Hello,

We sell working scale models of building machines by catalogue, mostly to hobbyists and clubs who run them outdoors on sand and gravel. They keep asking for a radio-controlled tracked dumper in 1/14 scale, with a cab and a tipping bed on a deck that slews on the undercarriage. We would take 200 a year.

It has to carry 4.8 kg of sand or gravel. With that load it must turn on the spot, on anything from loose sand to carpet, and travel at 0.15 m/s or more. The deck must turn either way without the driver having to count turns, and must swing round inside a haul road 500 mm wide.

People will judge it by the bed. It should lift a full load within 5 seconds, start softly and stop at any height. It should take no harm if it is blocked on the way up, and not sink visibly within a minute. Dry sand must run out without a hand on the machine.

Our carton takes 450 x 220 x 270 mm with the bed down, and 8.5 kg.

Supply is 7.4 V. Reckon on an average of 25 W, and 0.6 hours on a charge. Our customers' chargers have an XT30 plug and a three-pole XH balance plug, and they want to charge without removing the pack. The machine takes our 2.4 GHz receiver: 35 x 23 x 13 mm, 5 V, serial bus. If the signal is lost, everything must stop.

We hope to sell it at 2,500 euros, so it should cost us no more than 1,400 euros to make.

Regards

The designer's answer:

**What a full load asks for**

I expect the machine to weigh 8.2 kg, so it stands on the ground with 13 kg, or 128 N. The hardest job for the tracks is turning on the spot on carpet. The road wheels press on the ground 39.5 and 107.5 mm from the middle of the track's flat run, 73.5 mm on average. With an even load and a friction of 1, the scrub moment is 128 × 0.0735 = 9.4 N m. Tracks on 128 mm centres must each pull 9.4 / 0.128 = 73 N. At a 23.9 mm sprocket radius that is 1.8 N m a side. This errs on the high side: at that friction a track slips at 64 N, and a slipping track resists the turn less.

The bed starts with 47 N of load 76 mm ahead of its hinge, plus about 15 N of its own weight at 70 mm: 4.6 N m.

**The slew axis and the haul road**

The deck reaches 204 mm ahead of the slew axis and the tailgate about 200 mm behind it, so the corners sweep a circle of about 440 mm. An axis 50 mm further back would bring the load closer to the middle of the tracks. The front corners would then sweep 2 × √(254² + 87²) = 537 mm, which the road doesn't allow. The axis stays in the middle, and the load sits behind it.

**Six wires through a turning joint**

Endless slewing rules out a plain cable. The pack and controllers could go in the lower frame, but that frame is 65 mm wide inside and works in wet sand, and the pack would be hard to reach. I put everything electrical except the two track motors and their leads on the deck. Two three-phase motors need six wires, which is one bought six-way slip ring, 10 A a way against a 6 A limit.

The slip ring stands in an aluminium pedestal that carries a sealed 50 × 65 × 7 bearing. That bore leaves metal from 11.1 to 25 mm radius for the six M3 screws of the fixed gear. A worm gearmotor on the deck walks a 15-tooth pinion round the gear's 72 teeth: 0.55 N m × 4.8, less a tenth for friction, gives 2.4 N m. Standing 15° across a slope, the load 75 mm behind the axis asks for 47 × 0.075 × sin 15° = 0.9 N m. The worm holds the deck, so no brake is needed. A turn takes 8 s.

**Track drives that reach into the sprockets**

The same worm gearmotor would be the cheap choice for the tracks. At 35 rpm and 150 mm of track a turn it gives 0.09 m/s, which is too slow, and its 0.55 N m is too weak. Each side gets a small outrunner and a 100:1 planetary reducer instead. At 6 A the motor gives 0.041 N m; × 100 × 0.73 for three stages makes 3 N m, which is what the reducer is rated for, so the controller's limit protects it. Rated torque is 1.5 N m at 85 rpm.

The reducer's output end reaches into the sprocket drum. That puts the track's centre line within 1 mm of the reducer's output bearings, and they need no outboard support.

**Tracks and bogies**

Linked tracks would need 54 links a side, or 21,600 links a year with their pins. One endless TPU moulding replaces them, and this is the only mould that the budget pays for. Plain TPU stretches too much: 126 N at full torque on 95 mm² beside a drive hole is 1.3 MPa. With a modulus near 50 MPa that adds 0.4 mm to each 15 mm pitch, and one tooth would take the pull. Two bands of aramid cord are moulded in. The core of the mould has to collapse inward to release the guide lugs.

Eight road wheels stand in four bogies that rock 15° each way, so one wheel can stand on a stone 17 mm higher than its partner. The wheels are turned aluminium halves, each with its bearing seat and dish cut in one holding. The idlers slide back 8 mm to fit a track and forward 4 mm to tension it.

**Oil or screws for the bed**

Electric screws would be cheaper and wouldn't sink. But a pair of them has to be kept in step, in the sand under the bed, and a blocked screw can jam. Two cylinders on one circuit share the load by themselves, a servo-turned valve starts them gently, and a relief valve caps the force. I accept the extra cost here and save it elsewhere.

The bore is 10 mm, so the two pistons have 157 mm² together. The lever about the hinge is 27.9 mm with the bed down, and the lift needs 4.6 / 0.0279 = 165 N, or 1.1 MPa. At full tip the lever is 19.2 mm, but by then the load is nearly over the hinge. The 24 mm stroke takes 3,770 mm³; a pump of 1,000 mm³/s fills that in 3.8 s. A 0.3 mm orifice in the lift port slows the way down. The oil also passes it on the way up, at 14 m/s; I estimate that this costs 0.5 MPa, which leaves the total well under the relief valve's setting.

The relief valve opens at 4 MPa, or 314 N a cylinder. The barrels are brass, and their thinnest wall under pressure is 0.9 mm, below a spot face: 4 × 5 / 0.9 = 22 MPa, where even soft brass yields above 100. The 6 mm base shaft takes 314 × 9.72 / 20.8 = 147 MPa in bending; annealed 303 stainless yields at about 190.

**Getting dry sand out**

The bed floor rises 15° towards the tailgate, which makes room for the hinge under it. Dry sand slides at about 34°, so the bed must tip beyond 49°. It tips 55°, which leaves the ramp at 40°. A servo for the gate would need wires to a moving bed. Two chains from the deck rails to the gate's arms do the job instead, opening it about 75° as the bed rises.

**What the shop makes, and how**

At 200 a year, tools for covers and cab would cost more than they save. Deck, cab and bed are welded from laser-cut steel sheet; tabs in slots set most pieces of the deck and the bed. The hinge holes are reamed after welding, and shims take up the width. The lower frame's side and top plates are anodised aluminium, which doesn't rust in wet sand, screwed to four sawn bars of the same. Small trim that isn't flat is printed in resin. The roof is printed in ASA: it stands in the sun, and the antenna beneath it would be screened by steel.

**Wires and hoses**

The pack lies behind a door in the hood with its XT30 and balance plugs just inside. Your receiver sits on the slew motor. The track motors' plugs are 12.9 mm over their corners and pass the 14 mm ways in the cross bars, so a drive comes out with its lead. Two hose tees swing with the cylinders. Only two feed hoses flex, and they lie slack over the slew plate.

**Assembly and service**

The track drives go onto the side plates first, and these are screwed to the cross bars. The pedestal and top plate come next, then wheels and tracks, then the slew bearing and deck. Tank, pump and valve follow, then the electronics, hood and cab. The bed goes on last with two clipped hinge pins and the cylinders' base shaft, then the gate and chains. The oil is filled and bled at the end.

**Check against the brief**

- Load of 4.8 kg: the drives and lift carry it by calculation, but the room isn't shown. Filled to its rim the bed holds 3.05 litres, or 4.9 kg of dry sand at 1.6 kg a litre; under 1.57 it falls short. Your sand and gravel have to be weighed, and the sides raised if they are lighter. With sides and a tailgate 20 mm lower it would hold 2.4 litres, or 3.8 kg, and the rest would have to be heaped. The gate's pivots stand high on the sides, square to its top edge, which would otherwise jam against them.
- Turning on the spot: met on carpet for short turns, since 1.8 N m is over the rated 1.5 but well under the peak of 3. How long motor and reducer stand 1.8 N m has to be worked out for long turns; loose sand is to be tested.
- Speed: met, 85 / 60 × 0.15 = 0.21 m/s against 0.15.
- Endless slewing in a 500 mm road: met, 440 mm with the bed down.
- Lift within 5 s: met by calculation, 3.8 s at the pump's full flow.
- Soft start, and stopping at any height: the valve allows it; to be tested.
- Blocked bed: not shown. The relief valve caps the force, but the 4 mm hinge pins take it in single shear, with up to 314 × 4.3 / 6.1 = 221 MPa in bending. That is over their yield if one plate alone holds the pin straight. How rail and rib share it has to be worked out, or the pins need a stronger steel.
- Sinking: missed. I estimate a leak of 0.3 to 2.4 mm³/s past the lapped valve. In a minute the upper figure is 0.9 mm of stroke, or 2 to 3° of tip, which would show. So the lift line needs a pilot-operated check valve, which holds the oil until the bed is lowered. Its size, its place and its pilot hose have to be worked out, and what it adds to the cost.
- Dry sand running out: 40° against 34°; to be tested.
- Carton: met, 405 × 197 × 257 mm in 450 × 220 × 270.
- Mass: open. I estimate 8.2 kg against 8.5, with wires, oil and ballast, but the check valve and the relays asked for below must share the 0.3 kg left; to be weighed with both fitted.
- Run time: met at 25 W, 7.4 × 2.6 / 25 = 0.77 h against 0.6.
- Charger plugs and charging in place: met.
- Receiver: its size, 5 V and serial bus fit. Please confirm that it has failsafe and a U.FL socket for the roof antenna.
- Lost signal: motors stop and the valve centres; to be tested.
- Outdoors on sand and gravel: the ball bearings are sealed and the slew gears shut in, but bogie bushes and top rollers run open and the hood has vents. Wear and dust are to be tested.
- 1,400 euros: not costed; parts and shop time must be priced before release. One mould, bought drives, sheet metal and no sensors on tracks, deck or bed serve it; the hydraulics work against it.

Weak spots: with a full load stuck in the raised bed, I estimate that the centre of mass would lie only 4 mm ahead of the rear bogies' pivots. A steel plate of 0.4 kg, welded under the front of the deck 227 mm ahead of them, brings it to (12.6 × 4 + 0.4 × 227) / 13 = 11 mm. At about 150 mm above the ground that still allows a slope of only 4°, so it must tip on level ground. Whether your customers can keep to that is a question to you; if not, the tracks must reach further back. A much heavier plate would break the carton's 8.5 kg. Only gear drag and the controllers' drag brake hold the tracks on a slope. With the power off, holding there is missed: 13 kg could run away. Relays on the deck must then short the track motors' phases, through the same six ways of the slip ring. Their contacts, place and wiring have to be worked out, and how they stay open while a controller drives. The model that follows has neither these relays nor the check valve, and both hold up its release. Even with the relays the tracks can creep: how fast is to be tested, and on a slope the machine must be parked across it. Tracks and sprockets have no finger guards, as is usual on tracked models; fixed ones couldn't follow the sliding idlers, and gravel could jam behind them. A label on each side of the bed tells the user to switch off before reaching into the tracks, and the manual must repeat it. The valve's spool and body are lapped as a pair and must be replaced together.

design.py (build123d, millimetres) builds the pieces and their assembly, and ends with product, the parts list, where each made piece names the folder of its shop programs. Its other words: bodies: what moves as one, the first standing still; joins: how the copies of a body hold; joints: a tree, each at 0 in the pose drawn; stops: copies that meet at the end of a range; loops: pins that close a linkage; couples: gears, screws, belts and cables; cables: drawn only; order: each copy with the way it comes from, and how far; show: about six seconds of the product at work; bends: pressed aside as the other moves; carries: the load of its use; yearly: how many are made in a year; spec: the ratings, loads, sizes and flows of such a product; drives: what moves each axis; tools: tool points with their payload; tolerances: datums, sizes and fits that matter, by piece. Part 1 of 5:

FILE: design.py
"""Radio-controlled slewing crawler dumper, 1/14. x forward, y left, z up; the origin is on the floor under the slew axis."""

import math
from functools import cache

from build123d import *


# ---------------------------------------------------------------- stock and fits
T06, T09, T12, T15, T19, T30, T48, T64 = 0.61, 0.91, 1.21, 1.52, 1.9, 3.04, 4.76, 6.35  # sheet gauges
PANE_T = 1
PITCH = {1.6: 0.35, 2: 0.4, 2.5: 0.45, 3: 0.5, 4: 0.7, 5: 0.8, 12: 1, 16: 1}
CLEAR = {1.6: 1.9, 2: 2.3, 2.5: 2.9, 3: 3.4}
PRESS, RUN = 0.03, 0.04  # on the diameter, both on the shaft
RIGHT, LEFT = SIDES = (-1, 1)
BEARING_BORE, BEARING_D, BEARING_W, BEARING_WAY = 5, 11, 5, 9  # ball bearing 685, and the hole behind it
BEARING_SEAT = BEARING_D - 0.01  # the outer ring turns under its load, so it is held tight
CLIPS = {3.2: (7, 0.6), 4: (9, 0.7), 6: (12, 0.7)}  # DIN 6799: groove, outside, thickness
CLINCH_HOLE, COLLAR_D, COLLAR_W = 4.2, 12, 8  # M3 self-clinching nut; shaft collar DIN 705 A 6
CLIP_GROOVE_W, RELIEF_W = 0.8, 1.1  # for a clip, and behind an M4 thread
TAB_L, TAB_PLAY = 8, 0.2  # tabs in slots set the welded pieces to each other
PEG_L, PEG_HOLE = 2.5, 2.9  # beside a bend, a narrow tab stands in a drilled hole

# ---------------------------------------------------------------- running gear; "y" is the distance outboard of the middle
TRACK_Y, TRACK_W, TRACK_BAND, RIB_H = 64, 54, 2, 3
TRACK_HOLES, TRACK_HOLE_L, TRACK_HOLE_W = 54, 7.4, 6.6
RIB_FOOT, RIB_TOP = 5.8, 2.6
LUG_H, LUG_FOOT, LUG_TOP, LUG_GAP, LUG_W = 3.4, 5.2, 2.4, 10, 2.2
CORD_DEPTH, CORD_T, CORD_FROM, CORD_W = 0.6, 0.5, 5, 16  # aramid cord on each side of the drive holes: under the inner face, thick, from the middle, wide
NOSE_W = 1.2  # cross grooves on the inside, left by the ridges on which the cord is wound
SPROCKET, SPROCKET_R = (-155, 54.5), 23
IDLER, IDLER_R, IDLER_W = (168, 53.5), 23, 9
ROLLER, ROLLER_R = (9, 68), 10
WHEEL_R, WHEEL_HALF_W, WHEEL_FLOOR, WHEEL_SCREW_R, WHEEL_SPIGOT_D = 20.5, 16, 10, 8, 12
WHEEL_WAIST, WHEEL_RIM_FROM = 3, 9.6  # the cone of each half, from the middle; the track's guide lugs run between the cones
WHEEL_Z = WHEEL_R + TRACK_BAND + RIB_H
BOGIE_X, BOGIE_Z, BOGIE_HALF, BOGIE_Y, BOGIE_ROCK = (-64.5, 82.5), 42.5, 34, 42, 15
WHEEL_X = [x + k * BOGIE_HALF for x in BOGIE_X for k in (-1, 1)]
BOGIE_SHAFT_D, BOGIE_BAR_D, BOGIE_SHAFT_Y, BUSH_D, BUSH_FLANGE_D, BUSH_END = 8, 9.525, 53, 10, 13, 51
STOP_PIN_D, STOP_PIN_SEAT, STOP_PIN_L, STOP_PIN_R = 4, 3.97, 14, 14
WHEEL_COVER_T, AXLE_BAR_D = 1.2, 6.35
ROLLER_FROM, ROLLER_FLOOR, ROLLER_TO, ROLLER_BORE, ROLLER_THREAD_L = 52, 74, 76, 5, 7
IDLER_HUB_FROM, IDLER_HUB_TO, IDLER_SEAT_D, IDLER_CAP_D, IDLER_SCREW_R, IDLER_SHAFT_D = 56, 78, 14, 21.4, 8.7, 6.35
IDLER_SPOKES, IDLER_SPOKE_W, IDLER_WINDOW_R, IDLER_WINDOW_CORNER = 6, 3.6, (10, 18.5), 1.7

# ---------------------------------------------------------------- lower frame
FRAME_IN, FRAME_TOP, FRAME_BOTTOM, FRAME_FRONT = 32.5, 73, 44, 150
FRAME_OUT = FRAME_IN + T30
MEMBER_X, MEMBER_T, MEMBER_H = (-110, -44, 46, 100), 12.7, 25.4
MEMBER_SCREW_Z, MEMBER_SCREW_Y, MEMBER_WAY_Y, MEMBER_WAY_Z, MEMBER_WAY_D = (60.5, 68.5), 21, 10, 60, 14
TOP_PLATE_X = (-132, 112)
TENSION_ARM_FROM, TENSION_SCREW_X, TENSION_TRAVEL = 115, (122, 140), (-8, 4)  # back to fit a track, forward to tension it
JACK_Z, JACK_L, JACK_LUG = 65, 25, 8  # the jack screws are turned from the front, over the idler shaft
BELLY_Z = 33

# ---------------------------------------------------------------- track drive
HOUSING_FROM, HOUSING_FLOOR, HOUSING_D, HOUSING_BORE, DRIVE_PILOT_D, DRIVE_SCREW_R = 16.5, 19.5, 40, 28.8, 30.6, 17.5
HOUSING_GROOVE_Y, HOUSING_DIMPLE_D, HOUSING_DIMPLE_DEPTH = 27.6, 9.525, 0.5
MOTOR_SCREWS = [(8, 0), (0, 9.5), (-8, 0), (0, -9.5)]  # 16 x 19 foot of a 22-series outrunner
MOTOR_D, MOTOR_TO, MOTOR_SHAFT_D, MOTOR_FLAT, MOTOR_WIRE_Y = 27.8, 33.5, 3, 1, 23.5  # a 2204 is 14 long
CARRIER_FLOOR, CARRIER_TO, REGISTER_D, REGISTER_DEPTH = 35.5, 48, 30.4, 2.2
REDUCER_D, REDUCER_L, REDUCER_PILOT_D, REDUCER_SCREW_R, REDUCER_RATIO = 28, 35, 12, 9.5, 100  # three stages
REDUCER_FROM = CARRIER_FLOOR + 2
REDUCER_TO, SUN_TO = REDUCER_FROM + REDUCER_L, REDUCER_FROM + 7
D_SHAFT, D_FLAT, D_PLAY = 6, 2.5, 0.02  # 6 mm D-shaft, 5.5 over the flat
DRUM_D, DRUM_FROM, DRUM_TO, DRUM_FLANGE_T, DRUM_PILOT_D = 37, 57, 77, 1.5, 20
SPROCKET_TEETH, SPROCKET_TIP_R, RING_SCREW_R = 10, 27.5, 20.8
HUB_FLANGE_TO, HUB_TO, HUB_D, HUB_SCREW_R, HUB_SCREWS = 79.5, 88.5, 24, 14.5, 8
HUB_FROM, HUB_SEAT, HUB_RECESS_D, END_WASHER = REDUCER_TO + 1.5, 85.5, 10, (3.2, 9, 0.8)  # a screw in the shaft's end holds the hub on
OUTPUT_TO, OUTPUT_THREAD_L = HUB_SEAT - 0.2, 7

# ---------------------------------------------------------------- slew
PEDESTAL_Z = FRAME_TOP + T30
PEDESTAL_D, PEDESTAL_SCREW_R, PEDESTAL_RECESS, PEDESTAL_PILOT_D, PEDESTAL_PILOT_H = 70, 29.5, 5, 48.5, 2
SLEW_BORE, SLEW_D, SLEW_W, SLEW_Z = 50, 65, 7, 91  # ball bearing 6810
SLEW_TOP = SLEW_Z + SLEW_W
SLEW_INNER_SEAT, SLEW_OUTER_SEAT = SLEW_BORE + 0.005, SLEW_D - 0.005  # light fits, which leave the thin rings their play
SLEW_HOUSING_D, SLEW_HOUSING_Z, SLEW_SCREW_R, SLEW_LIP_D = 86, 86, 38, 61
SLEW_PLATE_HALF, SLEW_TAB_L, DOWEL_D, DOWEL_SEAT, DOWEL_L = 48, 20, 3, 2.97, 8
GUARD_T, GUARD_SCREW_R, PINION_WAY_D, PINION_WAY = 1.5, 36, 15.4, 3  # the pinion comes down beside the gear and slides into mesh
MODULE, GEAR_TEETH, PINION_TEETH, SHIFT, BACKLASH = 0.8, 72, 15, 0.3, 0.08
GEAR_Z, GEAR_W, GEAR_PILOT_D, GEAR_SCREW_R = 101.5, 6, 30, 20
PINION_X, PINION_W, PINION_H, PINION_HUB_D, PINION_SET_Z = MODULE * (GEAR_TEETH + PINION_TEETH) / 2, 6.5, 12, 10.2, 9.2
SLIP_D, SLIP_TOP, SLIP_ROTOR_D, SLIP_ROTOR_TOP, GROMMET_HOLE = 22, 109, 8, 117, 11
SLIP_FLANGE_D, SLIP_FLANGE_T, SLIP_SCREW_R = 44.5, 2.4, 17.45  # three-hole flange of a 22 mm capsule
GEARBOX_SCREWS = [(PINION_X + dx, y) for dx in (-9, 24) for y in (-9, 9)]  # 33 x 18 of a 370 worm gearmotor
GEARBOX_H = 21.5
MOTOR_PLATE_SCREWS = [(x, y) for x in (46, 64) for y in (-20, 20)]

# ---------------------------------------------------------------- deck
DECK_Z, DECK_HALF, DECK_REAR, DECK_FRONT, SKIRT_Z = 114, 87, 12, 204, 103.5
DECK_UNDER = DECK_Z - T19
BUMPER_X, BUMPER_Y, BUMPER_Z, BUMPER_R = 167, 58.5, 94.5, 5
RAIL_IN, RAIL_FRONT, CROSS_PLATE_X = 58.5, 170, -158.5
RAIL_OUT = RAIL_IN + T30
HINGE, RAM_BASE, RAM_END, TIP = (-151, 130), (-146, 102.5), (-56, 114), 55
HINGE_PIN_D, RAM_PIN_D, TOW_EYE = 4, 6, (-167.6, 116.5)
ANCHOR, ANCHOR_SCREWS = (-93, 112.5), [(-94.5, 106), (-87.5, 106)]
CROSS_PLATE_Z, CROSS_TAB_Z = (99, 118), 110
RAIL_TAB_X, HOOD_TAB_X, COVER_TAB_X, BULKHEAD_TAB_Z = (78, 140), (48, 150), (22, 84), 172
RAIL_HOLE, RAIL_SMALL_HOLE = (-113, 106.5), (-149, 110)
STEP_X, STEP_Y, STEP_SCREWS = (181, 194), (-81, -17.5), [(187, -77), (187, -21.5)]
BALLAST_X, BALLAST_HALF, BALLAST_WAY_D = (127, 198), 57, 8

# ---------------------------------------------------------------- hydraulics
RAM_Y, RAM_BORE, RAM_D, ROD_D = 50.3, 10, 14, 5
RAM_L = math.dist(RAM_BASE, RAM_END)
RAM_ANGLE = math.degrees(math.atan2(RAM_END[1] - RAM_BASE[1], RAM_END[0] - RAM_BASE[0]))
BASE_PORT, BORE_FROM, PISTON_FROM, PISTON_TO, GLAND_FROM, ROD_PORT, BARREL_TO, GLAND_TO = 11, 18, 18.5, 25.5, 49.5, 53, 69.5, 77  # from the base pin
PISTON_SEAL, GLAND_SEAL, ROD_SEAL, SEAL_GROOVE_W, SEAL_DEPTH = 22, 57.8, 74.7, 1.3, 0.8
STROKE = GLAND_FROM - PISTON_TO
OIL_WAY, OIL_WAY_FROM, BARREL_MOUTH, GLAND_THREAD_L = 2, BASE_PORT - 1, BARREL_TO - 8.5, 6.9
GLAND_NOSE_D, GLAND_NOSE_TO, GLAND_FLATS, GLAND_FLATS_L, PISTON_PIN_R, PISTON_PIN_D = 8.5, ROD_PORT + 2.5, 12, 5.5, 3.5, 1.2
SPOT_D, BASE_SPOT_R, BOSS_SPOT_R, BOSS_D, BOSS_H = 8, 5.6, 5.9, 7.938, 5.5  # spot faces for the base banjo and for the rod end's port boss
GLAND_THREAD, EYE_W, EYE_R, EYE_L, ROD_THREAD_L = 12, 7.4, 5.5, 12, 6.5
TANK_X, TANK_Y, TANK_H, TANK_FLOOR, GASKET_T = (24, 60), (26, 72), 28, 3, 0.8
TANK_SCREWS = [(x, y) for x in (27.5, 56.5) for y in (29.5, 68.5)]
TANK_POCKET = (26, 38, 7)  # length, width, corner radius
TANK_MIDDLE = (sum(TANK_X) / 2, sum(TANK_Y) / 2)
LID_TOP = DECK_Z + TANK_H + GASKET_T + T30
PUMP_Z = LID_TOP + GASKET_T
PUMP, PUMP_W, PUMP_SCREW_X, PUMP_PORT_Z, FILLER, RETURN = (42, 42.3), 24, 8, 8, (36, 62), (48, 62)
VALVE, VALVE_L, VALVE_W, VALVE_H, SPOOL_D, SPOOL_PLAY, SPOOL_H = (86, 42), 28, 31.75, 19.05, 8, 0.006, 26  # the spool is lapped to its bore
PRESSURE_Z, SERVICE_Z, RETURN_Z, SERVICE_X, SERVICE_Y, SERVICE_WAY = 4.8, 9.2, 13.4, 9, -2.75, 1.6  # the two service ways meet the bore a quarter turn apart
SERVICE_PORTS, SPOOL_LAND = [(s * SERVICE_X, SERVICE_Y) for s in SIDES], (SERVICE_Z + RETURN_Z) / 2  # lift, lower; where the fit is gauged
VALVE_SCREWS = [(-10, -12.5), (10, 12.5)]
SPOOL_SEAL, SPOOL_LEAD_IN, SPOOL_GROOVE_W, SPOOL_ROOT_D, SPOOL_SLOT_W = 16.5, 0.5, 2, 6, 1.587
FOOT_SEAT_D, BACK_UP_T = SPOOL_D + 2 * SEAL_DEPTH, 1  # the lower seal goes in from below, so that it passes no port
FOOT_SEAT_DEPTH = BACK_UP_T + SEAL_GROOVE_W
SPOOL_HEAD_D, SPOOL_HEAD_Z, SPOOL_SET_Z = 12, VALVE_H + 0.1, SPOOL_H - 1.9
SPACER_H, SERVO_SCREWS, SPLINE_D, SPLINE_SEAT, SPLINE_DEPTH = 15, [(-19.4, 0), (8.4, 0)], 4.8, 4.85, 3.4  # ears and spline of a 9 g servo
SERVO_PLATE_Z = DECK_Z + VALVE_H + SPACER_H
PORT, PORT_DEPTH, STUD_L, ELBOW_H, BARB_L, NIPPLE_L, ORIFICE = 5, 4.7, 3.4, 5.5, 11, 9, 0.3  # M5 ports for 4 x 2.5 hose
TEE_ARM, TEE_DROOP, BASE_TEE_Y, ROD_TEE_AT = 14, (20, 50), 8, 12  # each branch points so many degrees below the cylinders; the rod ends' tee lies so far from the base pin

# ---------------------------------------------------------------- electrics
STANDOFFS, STANDOFF_H = [(x, y) for x in (35, 123) for y in (-65, -29)], 35
BAY = (79, -47)  # middle of board, tray and pack
TRAY_Z, BOARD_L, BOARD_W, BOARD_T = 123, 98, 44, 1.6
BOARD_Z = DECK_Z + T09 + STANDOFF_H
PACK = (68, 37, 19)  # two 18650 cells side by side
RIBBON_X, RIBBON_W, RIBBON_T = 13, 10, 0.4  # the pack's pull ribbon, from its middle
XT30, XH_PLUG, MR30 = (21, 5.2, 10.2), (7.5, 5.7, 9.8), (20, 12.4, 5.3)  # a mated power plug, a balance plug, a mated motor plug
LEAD_Y, BATTERY_PLUG, BALANCE_PLUG, MOTOR_PLUG_X = -73.5, (66, 132.5), (51, 144.5), -83  # the pack's plugs hang just inside the grille door
ESC, ESCS = (30, 15, 7), [(149, -68), (149, -50), (80, 72.2)]  # right track, left track, pump
RECEIVER, RECEIVER_X, ANTENNA = (35, 23, 13), PINION_X + 12, (6, 30, 1.2)
CABLE_BUSH_D, CABLE_BUSH_BORE, CABLE_BUSH_L = 7, 5.2, 6.6
SWITCH, SWITCH_Y, SWITCH_D, SWITCH_L, SWITCH_SHELF_Z = (80, 163.2), 76.6, 16, 25, 180  # behind the grille door, facing out
PLUGS = {  # on the board, from its middle
    "battery": (42, -2), "switch": (38, 9.5), "right power": (15, -14), "left power": (15, 0), "pump power": (15, 14), "slew motor": (1, 17.5), "servo": (-10, 17.5), "receiver": (-20, 17.5),
    "pump signal": (-29.5, 17.5), "right signal": (-16, -14), "left signal": (-24, -14), "speaker": (-32, -14), "lamps": (-44, 0),
}

# ---------------------------------------------------------------- hood and cover
BODY_Y, HOOD_TOP, HOOD_REAR, HOOD_INNER, COVER_TOP, COVER_INNER, COVER_FRONT = 83, 186, 20.5, -17, 196, 10, 97
HOOD_WALL_Y, COVER_WALL_Y = -BODY_Y + T30, BODY_Y - T09  # outer faces of the black walls
HOOD_TAIL = [(HOOD_REAR, 158.5), (-10, 121), (-10, 115)]
HOOD_SEAM, HOOD_ROLL_X, HOOD_ROLL_R, HOOD_ROLL, NOSE_TILT, NOSE_FOOT = 103.5, 106.5, 115, 32, 7, (177.2, 114.5)
HOOD_ROLL_CENTRE = (HOOD_ROLL_X, HOOD_TOP - HOOD_ROLL_R)
NOSE_SCREWS, SPEAKER_SCREWS = [(-73.5, 6.5), (-21, 6.5)], [(-57, 42), (-47, 42)]  # y, and up the slope
HOOD_SCREWS = [(-6.5, 119.5), (159, 137)]
HOOD_CHAMFER, HOOD_RECESS_DEPTH = 2.2, 0.3
HOOD_RECESS = [(131, 120, 2.5), (169.5, 120, 2.5), (165, 161, 2.5), (148, 169.5, 60), (131, 175.5, 2.5)]
DOOR_X, DOOR_Z, DOOR_GAP, DOOR_HINGE_Z = (30.5, 127.5), (120, 175), 0.4, (126.5, 168)
GRILLE_POCKETS, GRILLE_POCKET_Z, GRILLE_POCKET_DEPTH = [(36, 77.5), (81.5, 121.5)], (124, 171), 1.5
GRILLE_ROWS, GRILLE_ROW_H, MESH_PITCH, MESH_HOLE = [147.5 + 10.25 * k for k in range(-2, 3)], 5.4, 2.4, 1
GRILLE_SCREWS = [(x, z) for x in (38.5, 119) for z in (GRILLE_ROWS[0], GRILLE_ROWS[-1])] + [(75, GRILLE_ROWS[2])]
GRILLE_MAGNET, MAGNET_D, MAGNET_T = (124.3, 147.5), 4, 2
DOOR_OPEN = 138
LEAF_T, KNUCKLE_R, HINGE_L, LEAF_HOLES = 0.5, 0.9, 9.6, [(3, -2.4), (3, 2.4)]
VENT_SCREWS = [(x, y) for x in (28, 93) for y in (-74, -21.5)]
COVER_TOP_SCREWS = [(x, y) for x in (28, 80) for y in (17, 76.5)]
COVER_SCREWS = [(-6.5, 118.5), (44, 118.5), (93.5, 118.5), (26, 151.5), (93.5, 151.5), (26, 184), (93.5, 184)]
SLOT_X0, SLOT_Z0, SLOT_DX, SLOT_DZ = 32.5, 125, 7.6, 2.9
SLOT_ROWS = [(0, 10), (2, 10), (2, 10), (0, 10), (0, 20), (0, 20), (4, 19), (4, 19)]  # first and last row of each column
CLEANER, EXHAUST, PEG_D = (28, -52), (77, 67), 5

# ---------------------------------------------------------------- cab
CAB_RIGHT, CAB_REAR, CAB_FOOT_X, CAB_TILT = -16.5, 101, 201, 6.5
CAB_MID = (CAB_RIGHT + BODY_Y) / 2
ROOF_CROWN, ROOF_R, ROOF_FRONT, ROOF_T, ROOF_RIBS = (143, 225.2), 230, 198, 1.8, 17
ARCH_X, ARCH_Z, ARCH_Y, ARCH_W = 151, 236, 34, 14
ROOF_SCREWS, WORK_LAMP_Y, WORK_LAMP_Z = [(116, 220.7), (178, 219.7)], 43, 212.5
CAB_SCREWS = [(x, y) for x in (112, 180) for y in (-5, 70)]
MAT_SET_BACK = 7  # the floor mat's edge behind its door stop
WINDOWS = {  # opening, screws
    "right rear": ([(108.5, 192), (131.5, 191.5), (131.5, 215.5), (108.5, 214.5)], [(106.2, 204), (133.8, 204)]),
    "right front": ([(142, 190), (183.5, 183), (180, 213.5), (142, 215.5)], [(139.7, 204), (184.1, 199)]),
    "left": ([(109, 163.5), (130, 162), (130, 214.5), (109, 213.5)], [(122, 160.3), (122, 216.4)]),
    "rear": ([(-4, 191), (70.5, 191), (70.5, 213), (-4, 213)], [(-6.3, 202), (72.8, 202)]),
}
WINDOW_RIM = 2.8
CAB_DOOR = [(138.5, 126), (148, 126), (158, 120.5), (196, 120.5), (185.3, 215.5), (138.5, 220)]
CAB_DOOR_WINDOW, CAB_DOOR_SCREWS = [(145, 154.5), (188, 148), (180.8, 211.5), (145, 214)], [(161, 215.3), (164, 149.2)]
CAB_HINGE_Z, DOOR_PULL_SCREWS, DOOR_HANDLE, CAB_MAGNET = (141, 206), [(164, 137.5), (164, 142)], (180, 131.5), (183, 124)
HANDLE, HANDLE_PEGS, HANDLE_PEG_D = (15, 12, 4), [(-4, 0), (4, 0)], 2  # length, height, and how far its grip stands out
CAB_SLOTS = [((194.5, 125), 4, 1.3), ((196.6, 132), 1.3, 3)]
CAB_VENT_SCREWS = [(x, z) for x in (109, 129) for z in (129.5, 141.5)]
WINDSCREEN, WINDSCREEN_SCREW, WIPER_SCREWS = (-11.5, 78, 23.5, 101), (45, 103.7), [(32, 18), (37, 18)]  # y, and up the slope
MAT_Z, SEAT_X, COLUMN_X, STEERING, STEERING_TILT = 127, 130, 182, (168, 179), 18
LAMP_WAY = (109, 174)

# ---------------------------------------------------------------- bed and gate
BED_IN, BED_FLOOR_Z, RAMP_X, RAMP_ANGLE, BED_FRONT = 86.2, 123, -100, 15, 17.5
BED_OUT = BED_IN + T15
GATE_FOOT, GATE_TILT, GATE_H, GATE_HALF = (-193.5, 143), 14, 71.6, 94.4
BED_LOWER = [(-114, 121.5), (-15, 121.5), (18.5, 162.5)]
BED_TOP_Z, CANOPY_TIP, CANOPY_LIP, BED_RIM = 229.5, (66.5, 247.5), 10, 9
BED_SCREWS = [(13.8, 224.7), (-81.5, 216.3), (-172, 208.2), (13.8, 164.5), (-34.7, 125.4), (-113.5, 125.4), (-188, 144.8)]
RIB_Y, BED_BRACE_X, BED_BRACE_Z = 54.2, -156.7, 121
BED_TAB_X, HINGE_SHIM, HINGE_FLOAT = (-86, -50), (4, 8, 0.5), 0.9  # shims take up what paint and weld distortion leave between ribs, rails and clips
GATE_PIVOT, CHAIN_TOP, ARM_SCREWS, ARM_W, ARM_JOURNAL_D, PIVOT_SPIGOT_D = (-119, 197), (-74, 192.5), [(-176.5, 197), (-168, 197)], 8.4, 5, 6  # the pivot lies square to the gate's top edge, which so swings clear of the sides
GATE_SCREWS = [(-66, 68.8), (66, 68.8)]
CHAIN_Y, CHAIN_HOLE, CHAIN_WIRE, CHAIN_RING_R, CHAIN_LINKS = GATE_HALF + T15 / 2, 1.6, 0.7, 3, 23
LABEL, LABEL_AT = (50, 18, 0.2), (-45, 165)  # on the bed's sides, above the tracks


# ================================================================ sketching aids
def polar(r, degrees, centre=(0, 0)):
    return (centre[0] + r * math.cos(math.radians(degrees)), centre[1] + r * math.sin(math.radians(degrees)))


def circle_of(r, count, start=0):
    return [polar(r, start + 360 * k / count) for k in range(count)]


def outline(points, radius=0):
    """A face from corners (x, y) or (x, y, radius); ("arc", x, y) lies on an arc between its neighbours."""
    xy = [Vector(*p[1:]) if p[0] == "arc" else Vector(*p[:2]) for p in points]
    path = []
    for i, p in enumerate(points):
        r = 0 if p[0] == "arc" else p[2] if len(p) == 3 else radius
        if not r:
            path.append((xy[i], p[0] == "arc"))
            continue
        a, b = (xy[i - 1] - xy[i]).normalized(), (xy[(i + 1) % len(xy)] - xy[i]).normalized()
        half = math.acos(a.dot(b)) / 2
        back, cut = r / math.tan(half), r / math.sin(half) - r
        path += [(xy[i] + a * back, False), (xy[i] + (a + b).normalized() * cut, True), (xy[i] + b * back, False)]
    edges = []
    for i, (p, on_arc) in enumerate(path):
        q, next_on_arc = path[(i + 1) % len(path)]
        if on_arc:
            edges.append(Edge.make_three_point_arc(path[i - 1][0], p, q))
        elif not next_on_arc and (q - p).length > 1e-6:
            edges.append(Edge.make_line(p, q))
    face = Face(Wire(edges))
    return face if face.normal_at().Z > 0 else -face


def rect(x0, x1, y0, y1, radius=0):
    return outline([(x0, y0), (x1, y0), (x1, y1), (x0, y1)], radius)


def pad(centre, w, h, radius=0):
    return rect(centre[0] - w / 2, centre[0] + w / 2, centre[1] - h / 2, centre[1] + h / 2, radius)


def slot(centre, w, h):
    return pad(centre, w, h, min(w, h) / 2)


def disc(centre, d):
    return Face(Wire.make_circle(d / 2, Plane((*centre, 0))))


def d_section(d, flat):
    """A round with one flat, which faces +x."""
    half = math.sqrt(d * d / 4 - flat * flat)
    return outline([(flat, -half), (flat, half), ("arc", -d / 2, 0)])


def tab_slot(centre, w, h):
    return pad(centre, w + TAB_PLAY, h + TAB_PLAY)


def hexagon(flats):
    return outline(circle_of(flats / math.sqrt(3), 6))


def shifted(points, by, closed=True):
    """The corners moved to the left of their run: inward, on an anticlockwise outline."""
    xy, out = [Vector(*p[:2]) for p in points], []
    for i, p in enumerate(xy):
        runs = [(b - a).normalized() for a, b, real in ((xy[i - 1], p, closed or i), (p, xy[(i + 1) % len(xy)], closed or i < len(xy) - 1)) if real]
        a, b = (Vector(-run.Y, run.X) for run in (runs[0], runs[-1]))
        q = p + (a + b) * (by / (1 + a.dot(b)))
        out.append((q.X, q.Y))
    return out


def strip(points, t):
    """The section of a bent sheet. The points run along one face, with the metal on their left; the inner radius is t, or a corner's third value."""
    near, far = [p[:2] for p in points], shifted(points, t, closed=False)
    for i in range(1, len(points) - 1):
        a, b, c = (Vector(*p[:2]) for p in points[i - 1 : i + 2])
        r, left = points[i][2] if len(points[i]) == 3 else t, (b - a).cross(c - b).Z > 0
        near[i], far[i] = (*near[i], r + t * left), (*far[i], r + t * (not left))
    return outline(near + far[::-1])


def tangent_angle(a, b):
    """Where the common tangent of two circles (centre, radius) touches them, on the right of the way from a to b."""
    (p, r), (q, s) = a, b
    return math.degrees(math.atan2(q[1] - p[1], q[0] - p[0]) - math.acos((r - s) / math.dist(p, q)))


def wraps(circles):
    """Centre, radius, first angle and angle of wrap of a band laid anticlockwise round circles."""
    leave = [tangent_angle(a, b) for a, b in zip(circles, circles[1:] + circles[:1])]
    return [(c, r, leave[i - 1], (leave[i] - leave[i - 1]) % 360) for i, (c, r) in enumerate(circles)]


def hull(circles, grow=0):
    return outline([p for c, r, a, turn in wraps(circles) for p in (polar(r + grow, a, c), ("arc", *polar(r + grow, a + turn / 2, c)), polar(r + grow, a + turn, c))])


def spur_gear(teeth, shift, start=0):
    """Involute teeth of 20 degrees."""
    pitch, angle = MODULE * teeth / 2, math.radians(20)
    base, root, tip = pitch * math.cos(angle), pitch + MODULE * (shift - 1.25), pitch + MODULE * (shift + 1)
    thick = MODULE * (math.pi / 2 + 2 * shift * math.tan(angle)) - BACKLASH

    def half(r):
        a = math.acos(min(base / r, 1))
        return math.degrees(thick / 2 / pitch + math.tan(angle) - angle - math.tan(a) + a)

    points, low = [], max(root, base)
    middle = (low + tip) / 2
    for a in (start + 360 * k / teeth for k in range(teeth)):
        tooth = [polar(low, a - half(low)), ("arc", *polar(middle, a - half(middle))), polar(tip, a - half(tip)), polar(tip, a + half(tip)), ("arc", *polar(middle, a + half(middle))), polar(low, a + half(low))]
        points += [polar(root, a - half(low)), *tooth, polar(root, a + half(low))] if root < low else tooth
    return outline(points)


def level(z):
    return Plane.XY.offset(z)


def side_plane(y):
    """Sketch in x and z; its normal is -y."""
    return Plane.XZ.offset(-y)


def cross_plane(x):
    """Sketch in y and z; its normal is +x."""
    return Plane.YZ.offset(x)


def sloped(foot, tilt):
    """A front face that leans back from its foot (x, z): sketch in y and up the slope."""
    return Plane((foot[0], 0, foot[1]), x_dir=(0, 1, 0), z_dir=(math.cos(math.radians(tilt)), 0, math.sin(math.radians(tilt))))


NOSE, CAB_FRONT = sloped(NOSE_FOOT, NOSE_TILT), sloped((CAB_FOOT_X, DECK_Z), CAB_TILT)
GATE = sloped(GATE_FOOT, -GATE_TILT)


def on_slope(plane, up, out=0):
    p = plane.from_local_coords((0, up, out))
    return (p.X, p.Z)


def ramp_z(x):
    return BED_FLOOR_Z + (RAMP_X - x) * math.tan(math.radians(RAMP_ANGLE))


def roof_point(x, above=0):
    return (x, ROOF_CROWN[1] - ROOF_R + math.sqrt((ROOF_R + above) ** 2 - (x - ROOF_CROWN[0]) ** 2))


def roof_arc(x0, x1, above=0):
    return [roof_point(x0, above), ("arc", *roof_point((x0 + x1) / 2, above)), roof_point(x1, above)]


def hood_arc(below=0):
    centre, r = HOOD_ROLL_CENTRE, HOOD_ROLL_R - below
    return [polar(r, 90 - HOOD_ROLL, centre), ("arc", *polar(r, 90 - HOOD_ROLL / 2, centre)), polar(r, 90, centre)]


# ================================================================ features, added to the part that is being built
def boss(plane, faces, height):
    extrude([plane * f for f in (faces if isinstance(faces, list) else [faces])], height, dir=plane.z_dir)


def pocket(plane, faces, depth, both=False):
    extrude([plane * f for f in (faces if isinstance(faces, list) else [faces])], depth, dir=-plane.z_dir, both=both, mode=Mode.SUBTRACT)


def cut_out(plane, faces, reach=8):
    pocket(plane, faces, reach, both=True)


def holes(plane, points, d, reach=8):
    cut_out(plane, [disc(p, d) for p in points], reach)


def blind(plane, points, d, depth):
    pocket(plane, [disc(p, d) for p in points], depth)


def tapped(plane, points, d, depth):
    """Blind threads; the core hole goes three pitches further."""
    blind(plane, points, d, depth)
    blind(plane, points, d - PITCH[d], depth + 3 * PITCH[d])


def turned(profile, mode=Mode.ADD):
    """A profile of (radius, z) revolved about z."""
    revolve(Plane.XZ * outline(profile), Axis.Z, mode=mode)


def groove(root, z, width, top=20):
    turned([(root, z), (top, z), (top, z + width), (root, z + width)], Mode.SUBTRACT)


def bar(d, z0, z1, edge=0):
    turned([(0, z0), (d / 2 - edge, z0), (d / 2, z0 + edge), (d / 2, z1 - edge), (d / 2 - edge, z1), (0, z1)])


def tube(bore, d, z0, z1):
    turned([(bore / 2, z0), (d / 2, z0), (d / 2, z1), (bore / 2, z1)])


def radial(r, z, degrees=0):
    """A plane on the skin of a round piece, facing out."""
    return Plane((*polar(r, degrees), z), x_dir=(0, 0, 1), z_dir=(*polar(1, degrees), 0))


CENTRE = [(0, 0)]


# ================================================================ running gear
TRACK_WHEELS = [(SPROCKET, SPROCKET_R), ((WHEEL_X[0], WHEEL_Z), WHEEL_R), ((WHEEL_X[-1], WHEEL_Z), WHEEL_R), (IDLER, IDLER_R), (ROLLER, ROLLER_R)]
CORD_LINE, CORD_STARTS = CORD_DEPTH + CORD_T / 2, (CORD_FROM, -CORD_FROM - CORD_W)


def track_stations(count):
    """Even places along the cord, the first at the top of the sprocket; local y points into the loop."""
    arcs, runs = [(c, r + CORD_LINE, a, turn) for c, r, a, turn in wraps(TRACK_WHEELS)], []
    for (c, r, a, turn), (c2, r2, a2, _) in zip(arcs, arcs[1:] + arcs[:1]):
        runs.append((math.radians(turn) * r, math.dist(polar(r, a + turn, c), polar(r2, a2, c2))))
    places = []
    for k in range(count):
        s = k * sum(map(sum, runs)) / count
        for (c, r, a, turn), (round_part, straight) in zip(arcs, runs):
            if s < round_part + straight:
                angle = a + math.degrees(min(s, round_part) / r)
                places.append(Location(polar(max(s - round_part, 0), angle + 90, polar(r, angle, c)), angle + 90))
                break
            s -= round_part + straight
    return places


def cord_section():
    return hull(TRACK_WHEELS, CORD_DEPTH + CORD_T) - hull(TRACK_WHEELS, CORD_DEPTH)


def make_track_cord():
    """The turns of cord are drawn as one band."""
    with BuildPart() as cord:
        boss(Plane.XY, cord_section(), CORD_W)
    return cord.part


def track_section(lugs=False, grooves=False):
    """The band with its ribs, as it is between the rows of lugs, through a row, or outside the rows."""
    stations, inside, outside = track_stations(2 * TRACK_HOLES), CORD_LINE, CORD_LINE - TRACK_BAND
    rib = outline([(-RIB_FOOT / 2, outside + 0.4), (RIB_FOOT / 2, outside + 0.4), (RIB_TOP / 2, outside - RIB_H), (-RIB_TOP / 2, outside - RIB_H)])
    lug = outline([(-LUG_FOOT / 2, 0), (LUG_FOOT / 2, 0), (LUG_TOP / 2, inside + LUG_H), (-LUG_TOP / 2, inside + LUG_H)])
    groove_section = rect(-NOSE_W / 2, NOSE_W / 2, inside - CORD_DEPTH - 0.01, inside + 1)
    band = hull(TRACK_WHEELS, TRACK_BAND) - hull(TRACK_WHEELS) + [at * tooth for at in stations for tooth in (rib, lug)[: 1 + lugs]]
    return (band - [at * groove_section for at in stations] if grooves else band).face()


def track_window(at):
    return at * pad((0, -1), TRACK_HOLE_L, 8)


def make_track():
    lugs_from, lugs_to = LUG_GAP / 2, LUG_GAP / 2 + LUG_W
    with BuildPart() as track:
        boss(Plane.XY, track_section(), lugs_from)
        cut_out(Plane.XY, [track_window(at) for at in track_stations(2 * TRACK_HOLES)[::2]], TRACK_HOLE_W / 2)
        boss(level(lugs_from), track_section(lugs=True), LUG_W)
        boss(level(lugs_to), track_section(grooves=True), TRACK_W / 2 - lugs_to)
        pocket(level(CORD_FROM + CORD_W), cord_section(), CORD_W)
        mirror(about=Plane.XY)
    return track.part


def wheel_blank(middle):
    """A dished half with its bearing seat; middle is its face toward the other half."""
    seat, floor = BEARING_SEAT / 2, WHEEL_FLOOR
    turned([*middle, (10, 0), (10, WHEEL_WAIST), (WHEEL_R, WHEEL_RIM_FROM), (WHEEL_R, WHEEL_HALF_W - 0.6), (WHEEL_R - 0.6, WHEEL_HALF_W), (18.5, WHEEL_HALF_W), (18.5, WHEEL_HALF_W - 0.8),
            (11, floor), (seat + 0.3, floor), (seat, floor - 0.3), (seat, floor - BEARING_W), (BEARING_WAY / 2, floor - BEARING_W)])


def make_outer_wheel_half():
    with BuildPart() as half:
        wheel_blank([(BEARING_WAY / 2, 1.7), (WHEEL_SPIGOT_D / 2, 1.7), (WHEEL_SPIGOT_D / 2, 0)])
        holes(Plane.XY, circle_of(WHEEL_SCREW_R, 2), CLEAR[2], WHEEL_FLOOR)
    return half.part


def make_inner_wheel_half():
    spigot = (WHEEL_SPIGOT_D - RUN) / 2
    with BuildPart() as half:
        wheel_blank([(BEARING_WAY / 2, -1.5), (spigot - 0.3, -1.5), (spigot, -1.2), (spigot, 0)])
        tapped(Plane.XY.reverse(), circle_of(WHEEL_SCREW_R, 2), 2, 5.6)
    return half.part


def studs(z, points, d, height):
    """Dummy bolt heads on a printed cover."""  # one piece with the cover
    boss(level(z), [Pos(*p) * hexagon(d) for p in points], height)


def make_wheel_cover():
    with BuildPart() as cover:
        turned([(4.8, 0), (10.6, 0), (10.6, WHEEL_COVER_T), (5.8, WHEEL_COVER_T), (5.8, 2.6), (4, 2.6), (4, 5, 0.6), (1.2, 5), (1.2, 5.5), (0, 5.5), (0, 3), (2.9, 3), (2.9, 1.4), (4.8, 1.4)])
        studs(WHEEL_COVER_T, [p for k, p in enumerate(circle_of(8.8, 10)) if k % 5], 1.2, 0.7)
        studs(2.6, circle_of(4.9, 6, 30), 0.9, 0.5)
        holes(Plane.XY, circle_of(WHEEL_SCREW_R, 2), CLEAR[2])
    return cover.part


WHEEL_CLIP_Y = TRACK_Y + WHEEL_FLOOR + 0.1


def make_stub_axle():
    seat, r, plate, collar, end = (BEARING_BORE + PRESS) / 2, (BEARING_BORE - 0.01) / 2, BOGIE_Y + T48, TRACK_Y - WHEEL_FLOOR, WHEEL_CLIP_Y + 2.2
    with BuildPart() as axle:
        turned([(0, BOGIE_Y), (seat - 0.3, BOGIE_Y), (seat, BOGIE_Y + 0.6), (seat, plate), (AXLE_BAR_D / 2, plate), (AXLE_BAR_D / 2, collar), (r, collar), (r, end - 0.4), (r - 0.4, end), (0, end)])
        groove(2, WHEEL_CLIP_Y, CLIP_GROOVE_W)
    return axle.part


BOGIE_AXLES = [(k * BOGIE_HALF, WHEEL_Z - BOGIE_Z) for k in (-1, 1)]


def make_bogie_beam():
    with BuildPart() as beam:
        boss(Plane.XY, hull([(BOGIE_AXLES[0], 7.5), (BOGIE_AXLES[1], 7.5), ((0, 0), 10)]), T48)
        cut_out(Plane.XY, outline([(-26, -30), (26, -30), (16, -20.5, 12), (-16, -20.5, 12)]))
        holes(Plane.XY, CENTRE, BUSH_D)
        holes(Plane.XY, BOGIE_AXLES, BEARING_BORE)
        holes(Plane.XY, [(0, -STOP_PIN_R)], STOP_PIN_SEAT)
    return beam.part


def make_bogie_bush():
    start, bore, seat, plate, flange = FRAME_OUT + 0.15, BOGIE_SHAFT_D / 2, (BUSH_D + PRESS) / 2, BOGIE_Y + T48, BUSH_FLANGE_D / 2
    with BuildPart() as bush:
        turned([(bore, start), (seat - 0.15, start), (seat - 0.15, BOGIE_Y - 0.5), (seat, BOGIE_Y), (seat, plate), (flange, plate), (flange, BUSH_END - 0.3), (flange - 0.3, BUSH_END), (bore, BUSH_END)])
    return bush.part


def make_bogie_shaft():
    r = (BOGIE_SHAFT_D - RUN - 0.02) / 2  # the bush closes a little when it is pressed in
    end = [(BOGIE_BAR_D / 2, FRAME_IN), (r, FRAME_IN), (r, BOGIE_SHAFT_Y - 0.4), (r - 0.4, BOGIE_SHAFT_Y), (0, BOGIE_SHAFT_Y)]
    with BuildPart() as shaft:
        turned(end + [(a, -z) for a, z in end[::-1]])
        for z in (BUSH_END + 0.1, -BUSH_END - 0.1 - CLIP_GROOVE_W):
            groove(3, z, CLIP_GROOVE_W)
    return shaft.part


def make_bogie_cap():
    start, bore = BOGIE_Y + T48, BUSH_FLANGE_D / 2 + 0.1
    with BuildPart() as cap:
        turned([(bore, start), (7.8, start), (7.8, 54.7, 0.5), (0, 54.7), (0, BOGIE_SHAFT_Y + 0.4), (bore, BOGIE_SHAFT_Y + 0.4)])
        studs(54.7, circle_of(4.8, 6, 30), 2, 0.8)
    return cap.part


def make_pivot_ring():
    with BuildPart() as ring:
        turned([(5.5, 0), (11.7, 0), (11.7, 2), (7.5, 2), (7.5, 5.8), (5.5, 5.8)])
        studs(2, circle_of(9.7, 12, 15), 1.3, 0.8)
    return ring.part


def make_top_roller():
    a, b, bore = ROLLER_FROM + 0.1, ROLLER_TO, ROLLER_BORE / 2
    with BuildPart() as roller:
        turned([(bore, a), (ROLLER_R - 0.4, a), (ROLLER_R, a + 0.4), (ROLLER_R, TRACK_Y - 7.5), (6, TRACK_Y - 7.5), (6, TRACK_Y + 7.5), (ROLLER_R, TRACK_Y + 7.5),
                (ROLLER_R, b - 0.4), (ROLLER_R - 0.4, b), (8, b), (7, ROLLER_FLOOR), (bore, ROLLER_FLOOR)])
    return roller.part


def make_roller_axle():
    r, end = (ROLLER_BORE - 0.1) / 2, ROLLER_FLOOR + 0.2
    with BuildPart() as axle:
        turned([(0, FRAME_OUT), (4.5, FRAME_OUT), (4.5, ROLLER_FROM), (r, ROLLER_FROM), (r, end - 0.3), (r - 0.3, end), (0, end)])
        tapped(level(end), CENTRE, 3, ROLLER_THREAD_L)
        tapped(level(FRAME_OUT).reverse(), CENTRE, 3, ROLLER_THREAD_L)
    return axle.part


def idler_window():
    inner, outer = IDLER_WINDOW_R
    lean, edge = math.radians(180 / IDLER_SPOKES), IDLER_SPOKE_W / 2
    width = lambda x: x * math.tan(lean) - edge / math.cos(lean)
    return outline([(inner, -width(inner)), (outer - 1.5, -width(outer - 1.5)), (outer + 0.4, 0, 14), (outer - 1.5, width(outer - 1.5)), (inner, width(inner))], IDLER_WINDOW_CORNER)


def make_idler_wheel():
    bore, h = IDLER_SEAT_D / 2, IDLER_W / 2
    with BuildPart() as wheel:
        turned([(bore, -h), (IDLER_R - 0.5, -h), (IDLER_R, 0.5 - h), (IDLER_R, h - 0.5), (IDLER_R - 0.5, h), (bore + 0.3, h), (bore, h - 0.3)])
        cut_out(Plane.XY, [Rot(0, 0, 360 * k / IDLER_SPOKES) * idler_window() for k in range(IDLER_SPOKES)])
    return wheel.part


def make_idler_hub():
    a, b, seat, bore, shoulder = IDLER_HUB_FROM, IDLER_HUB_TO, (IDLER_SEAT_D + PRESS) / 2, BEARING_SEAT / 2, TRACK_Y + IDLER_W / 2
    with BuildPart() as hub:
        turned([(bore, a), (seat - 0.3, a), (seat, a + 0.6), (seat, shoulder), (7.6, shoulder), (7.6, b - 3), (IDLER_CAP_D / 2, b - 3), (IDLER_CAP_D / 2, b),
                (bore + 0.3, b), (bore, b - 0.3), (bore, b - BEARING_W), (BEARING_WAY / 2, b - BEARING_W), (BEARING_WAY / 2, a + BEARING_W), (bore, a + BEARING_W)])
        blind(level(b), circle_of(IDLER_SCREW_R, 2), 2, 3)
    return hub.part


def make_idler_cap():
    with BuildPart() as cap:
        boss(Plane.XY, disc((0, 0), IDLER_CAP_D + 1), T15)
        holes(Plane.XY, CENTRE, 10)
        holes(Plane.XY, circle_of(IDLER_SCREW_R, 2), CLEAR[2])
    return cap.part


IDLER_NUT_Y = IDLER_HUB_TO + 0.1


def make_idler_shaft():
    r, tip = (BEARING_BORE - 0.01) / 2, IDLER_NUT_Y + 5.5
    end = [(IDLER_SHAFT_D / 2, IDLER_HUB_FROM), (r, IDLER_HUB_FROM), (r, IDLER_NUT_Y), (2, IDLER_NUT_Y), (2, tip - 0.5), (1.5, tip), (0, tip)]
    with BuildPart() as shaft:
        turned(end + [(a, -z) for a, z in end[::-1]])
        for z in (IDLER_NUT_Y, -IDLER_NUT_Y - RELIEF_W):
            groove(1.5, z, RELIEF_W)
    return shaft.part


def make_tension_arm():
    (x, z), rear, lug = IDLER, TENSION_ARM_FROM, TENSION_ARM_FROM + JACK_LUG
    with BuildPart() as arm:
        boss(Plane.XY, outline([(rear, z - 5), (x - 14, z - 5), (x - 8, z - 7), (x + 8, z - 7, 4), (x + 8, z + 7, 4), (x - 8, z + 7), (x - 14, z + 5), (lug, z + 5, 1.5), (lug, JACK_Z + 4), (rear, JACK_Z + 4)]), T64)
        holes(Plane.XY, [IDLER], 6.4)
        holes(Plane.XY, [(a, z) for a in TENSION_SCREW_X], 3)
        blind(cross_plane(x + 8), [(z, T64 / 2)], 3, 8)
        blind(cross_plane(lug), [(JACK_Z, T64 / 2)], 3, JACK_LUG)
    return arm.part

# ================================================================ lower frame
DRIVE_SCREWS = circle_of(DRIVE_SCREW_R, 4, 45)
MEMBER_END_SCREWS = [(x, z) for x in MEMBER_X for z in MEMBER_SCREW_Z]
MEMBER_TOP_SCREWS = [(x, s * MEMBER_SCREW_Y) for x in MEMBER_X for s in SIDES]
BELLY_SCREWS = MEMBER_TOP_SCREWS[2:6]
MEMBER_Z = FRAME_TOP - MEMBER_H


def make_frame_plate():
    (sx, sz), (back, forward) = SPROCKET, TENSION_TRAVEL
    stop = BOGIE_ROCK + math.degrees(math.asin(STOP_PIN_D / 2 / STOP_PIN_R))
    with BuildPart() as plate:
        boss(Plane.XY, outline([(sx, sz - 21), (sx + 16, sz - 21, 20), (-112, FRAME_BOTTOM, 30), (104, FRAME_BOTTOM), (112, 47), (FRAME_FRONT, 47, 3), (FRAME_FRONT, 61, 3),
                                (TOP_PLATE_X[1] + 4, FRAME_TOP, 6), (sx, FRAME_TOP)]), T30)
        boss(Plane.XY, [disc(SPROCKET, 42), *(disc((x, BOGIE_Z), 33) for x in BOGIE_X)], T30)
        for x in BOGIE_X:  # the ends of this notch stop the bogie
            at = lambda r, a: polar(r, a - 90, (x, BOGIE_Z))
            cut_out(Plane.XY, outline([at(11.5, -stop), ("arc", *at(11.5, 0)), at(11.5, stop), at(20, stop), at(20, -stop)]))
        holes(Plane.XY, [SPROCKET], DRIVE_PILOT_D)
        holes(Plane((*SPROCKET, 0)), DRIVE_SCREWS, CLEAR[2.5])
        holes(Plane.XY, [(x, BOGIE_Z) for x in BOGIE_X], BOGIE_SHAFT_D)
        holes(Plane.XY, [*MEMBER_END_SCREWS, ROLLER], CLEAR[3])
        cut_out(Plane.XY, [slot((x + (back + forward) / 2, IDLER[1]), CLEAR[3] + forward - back, CLEAR[3]) for x in TENSION_SCREW_X])
    return plate.part


def make_cross_member():
    with BuildPart() as member:
        boss(cross_plane(-MEMBER_T / 2), rect(-FRAME_IN, FRAME_IN, MEMBER_Z, FRAME_TOP), MEMBER_T)
        holes(Plane.YZ, [(s * MEMBER_WAY_Y, MEMBER_WAY_Z) for s in SIDES], MEMBER_WAY_D)  # cable ways, which a motor's plug passes
        for face in (side_plane(-FRAME_IN), side_plane(FRAME_IN).rotated((0, 0, 180))):
            tapped(face, [(0, z) for z in MEMBER_SCREW_Z], 3, 6)
        for face in (level(FRAME_TOP), level(MEMBER_Z).reverse()):
            tapped(face, [(0, s * MEMBER_SCREW_Y) for s in SIDES], 3, 6.5)
    return member.part


PEDESTAL_SCREWS = circle_of(PEDESTAL_SCREW_R, 6)


def make_top_plate():
    a, b = TOP_PLATE_X
    with BuildPart() as plate:
        boss(Plane.XY, outline([(a, -FRAME_OUT), (b, -FRAME_OUT), (b, FRAME_OUT), (a, FRAME_OUT), (a, 29), (a + 8, 17, 8), (a + 8, -17, 8), (a, -29)], 1), T30)
        holes(Plane.XY, MEMBER_TOP_SCREWS + PEDESTAL_SCREWS, CLEAR[3])
        holes(Plane.XY, CENTRE, PEDESTAL_PILOT_D + 0.2)
    return plate.part


def make_belly_cover():
    a, b, z = MEMBER_X[1], MEMBER_X[2], MEMBER_Z - T09
    with BuildPart() as cover:
        boss(side_plane(32), strip([(a - 6, z), (a + 8, z), (a + 24, BELLY_Z), (b - 24, BELLY_Z), (b - 8, z), (b + 6, z)], T09), 64)
        holes(level(z), BELLY_SCREWS, CLEAR[3])
        holes(level(BELLY_Z), CENTRE, 4)  # drain
    return cover.part


# ================================================================ track drive
REDUCER_SCREWS = circle_of(REDUCER_SCREW_R, 4)
HUB_SCREW_POINTS = circle_of(HUB_SCREW_R, HUB_SCREWS, 22.5)
RING_SCREWS = circle_of(RING_SCREW_R, SPROCKET_TEETH, 90)


def make_motor_housing():
    a, r, bore, register, step = HOUSING_FROM, HOUSING_D / 2, HOUSING_BORE / 2, REGISTER_D / 2, FRAME_IN - REGISTER_DEPTH
    with BuildPart() as housing:
        turned([(0, a), (r - 1.6, a), (r - 1, a + 0.6), (r - 1, 24.5), (r, 25.5), (r, FRAME_IN), (register, FRAME_IN), (register, step), (bore, step), (bore, HOUSING_FLOOR), (0, HOUSING_FLOOR)])
        groove(r - 0.4, HOUSING_GROOVE_Y, 0.8, r)
        blind(level(a + HOUSING_DIMPLE_DEPTH), CENTRE, HOUSING_DIMPLE_D, HOUSING_DIMPLE_DEPTH)
        blind(level(HOUSING_FLOOR), MOTOR_SCREWS, CLEAR[3], 4)
        tapped(level(FRAME_IN), DRIVE_SCREWS, 2.5, 5.2)
        blind(radial(r, MOTOR_WIRE_Y), CENTRE, CABLE_BUSH_D, 7)
    return housing.part


def make_reducer_carrier():
    """Its spigot passes through the frame plate and centres the motor housing; its sleeve takes the reducer."""
    r, bore, spigot, tip, sleeve = HOUSING_D / 2, HOUSING_BORE / 2, (REGISTER_D - RUN) / 2, FRAME_IN - REGISTER_DEPTH + 0.3, REDUCER_D / 2 + 0.3
    with BuildPart() as carrier:
        turned([(bore, tip), (spigot - 0.3, tip), (spigot, tip + 0.3), (spigot, FRAME_OUT), (r, FRAME_OUT), (r, CARRIER_TO - 0.4), (r - 0.4, CARRIER_TO), (sleeve + 0.3, CARRIER_TO), (sleeve, CARRIER_TO - 0.3), (sleeve, REDUCER_FROM),
                (REDUCER_PILOT_D / 2 + 0.3, REDUCER_FROM), (REDUCER_PILOT_D / 2, REDUCER_FROM - 0.3), (REDUCER_PILOT_D / 2, CARRIER_FLOOR), (bore, CARRIER_FLOOR)])
        blind(level(CARRIER_TO), DRIVE_SCREWS, CLEAR[2.5], CARRIER_TO - FRAME_OUT)
        blind(level(REDUCER_FROM), REDUCER_SCREWS, CLEAR[2.5], 3)
    return carrier.part


def make_sprocket_drum():
    r, a, b, flange = DRUM_D / 2, TRACK_Y - DRUM_FLANGE_T / 2, TRACK_Y + DRUM_FLANGE_T / 2, SPROCKET_R - 0.2
    with BuildPart() as drum:
        turned([(16, DRUM_FROM), (r - 0.4, DRUM_FROM), (r, DRUM_FROM + 0.4), (r, a), (flange, a), (flange, b), (r, b), (r, DRUM_TO - 1.4), (r - 1.4, DRUM_TO),
                (DRUM_PILOT_D / 2, DRUM_TO), (DRUM_PILOT_D / 2, REDUCER_TO + 1), (16, REDUCER_TO + 1)])
        holes(level(TRACK_Y), RING_SCREWS, CLEAR[2], 1)
        blind(level(DRUM_TO), HUB_SCREW_POINTS, 2, 4)
    return drum.part


def sprocket_ring(screw_hole):
    points = []
    for a in (90 + 360 * k / SPROCKET_TEETH for k in range(SPROCKET_TEETH)):
        points += [polar(SPROCKET_R, a - 7.5), (*polar(SPROCKET_TIP_R, a - 3.2), 0.8), (*polar(SPROCKET_TIP_R, a + 3.2), 0.8), polar(SPROCKET_R, a + 7.5), ("arc", *polar(SPROCKET_R, a + 180 / SPROCKET_TEETH))]
    with BuildPart() as ring:
        boss(Plane.XY, outline(points), T15)
        holes(Plane.XY, CENTRE, DRUM_D + 0.2)
        holes(Plane.XY, RING_SCREWS, screw_hole)
    return ring.part


def make_outer_sprocket_ring():
    return sprocket_ring(CLEAR[2])


def make_inner_sprocket_ring():
    return sprocket_ring(2)


def make_sprocket_hub():
    pilot, r, recess = (DRUM_PILOT_D - RUN) / 2, HUB_D / 2, HUB_RECESS_D / 2
    with BuildPart() as hub:
        turned([(0, HUB_FROM), (pilot - 0.4, HUB_FROM), (pilot, HUB_FROM + 0.4), (pilot, DRUM_TO), (17, DRUM_TO), (17, HUB_FLANGE_TO), (r, HUB_FLANGE_TO), (r, HUB_TO), (recess, HUB_TO), (recess, HUB_SEAT), (0, HUB_SEAT)])
        pocket(level(HUB_SEAT), d_section(D_SHAFT, D_FLAT), HUB_SEAT - HUB_FROM)
        blind(level(HUB_FLANGE_TO), HUB_SCREW_POINTS, CLEAR[2], HUB_FLANGE_TO - DRUM_TO)
    return hub.part


def make_sprocket_cap():
    with BuildPart() as cap:
        turned([(0, 0), (HUB_D / 2, 0), (HUB_D / 2, 1.4, 0.4), (6, 1.4), (6, 1.9), (5, 1.9), (5, 1.4), (0, 1.4)])
        studs(1.4, circle_of(10.2, 8), 1.3, 0.7)
        boss(Plane.XY, disc((0, 0), HUB_RECESS_D - 0.2), -0.4)
    return cap.part


def make_motor_stator():
    with BuildPart() as stator:
        turned([(3, HOUSING_FLOOR), (MOTOR_D / 2, HOUSING_FLOOR), (MOTOR_D / 2, 21.5), (12, 24), (5, 24), (5, 25), (11, 25), (11, 31), (1.52, 31), (1.52, 22), (3, 22)])
        blind(level(HOUSING_FLOOR).reverse(), MOTOR_SCREWS, 3, 4)
    return stator.part


def make_motor_rotor():
    r = MOTOR_SHAFT_D / 2
    with BuildPart() as rotor:
        turned([(0, 20.5), (2.5, 20.5), (2.5, 21.9), (r, 21.9), (r, 31.1), (4, 31.1), (4, 32), (11.3, 32), (11.3, 25), (MOTOR_D / 2, 25), (MOTOR_D / 2, 32.3), (10, MOTOR_TO), (r, MOTOR_TO),
                (r, SUN_TO - 0.8), (r - 0.3, SUN_TO - 0.5), (0, SUN_TO - 0.5)])
        pocket(level(SUN_TO), rect(MOTOR_FLAT, 2, -2, 2), SUN_TO - REDUCER_FROM)
    return rotor.part


def make_reducer_case():
    r, pilot = REDUCER_D / 2, (REDUCER_PILOT_D - RUN) / 2
    with BuildPart() as case:
        turned([(3, CARRIER_FLOOR), (pilot, CARRIER_FLOOR), (pilot, REDUCER_FROM), (r, REDUCER_FROM), (r, REDUCER_TO), (3.02, REDUCER_TO), (3.02, REDUCER_TO - 8), (11, REDUCER_TO - 8), (11, SUN_TO),
                (3.52, SUN_TO), (3.52, REDUCER_FROM + 0.4), (3, REDUCER_FROM + 0.4)])
        blind(level(REDUCER_FROM).reverse(), REDUCER_SCREWS, 2.5, 5)
    return case.part


def make_reducer_input():
    """The sun gear stays in the reducer; the motor's D-shaft slides into it."""
    with BuildPart() as sun:
        bar(7, REDUCER_FROM + 0.5, SUN_TO)
        pocket(level(SUN_TO), d_section(MOTOR_SHAFT_D + D_PLAY, MOTOR_FLAT + D_PLAY / 2), SUN_TO - REDUCER_FROM)
    return sun.part
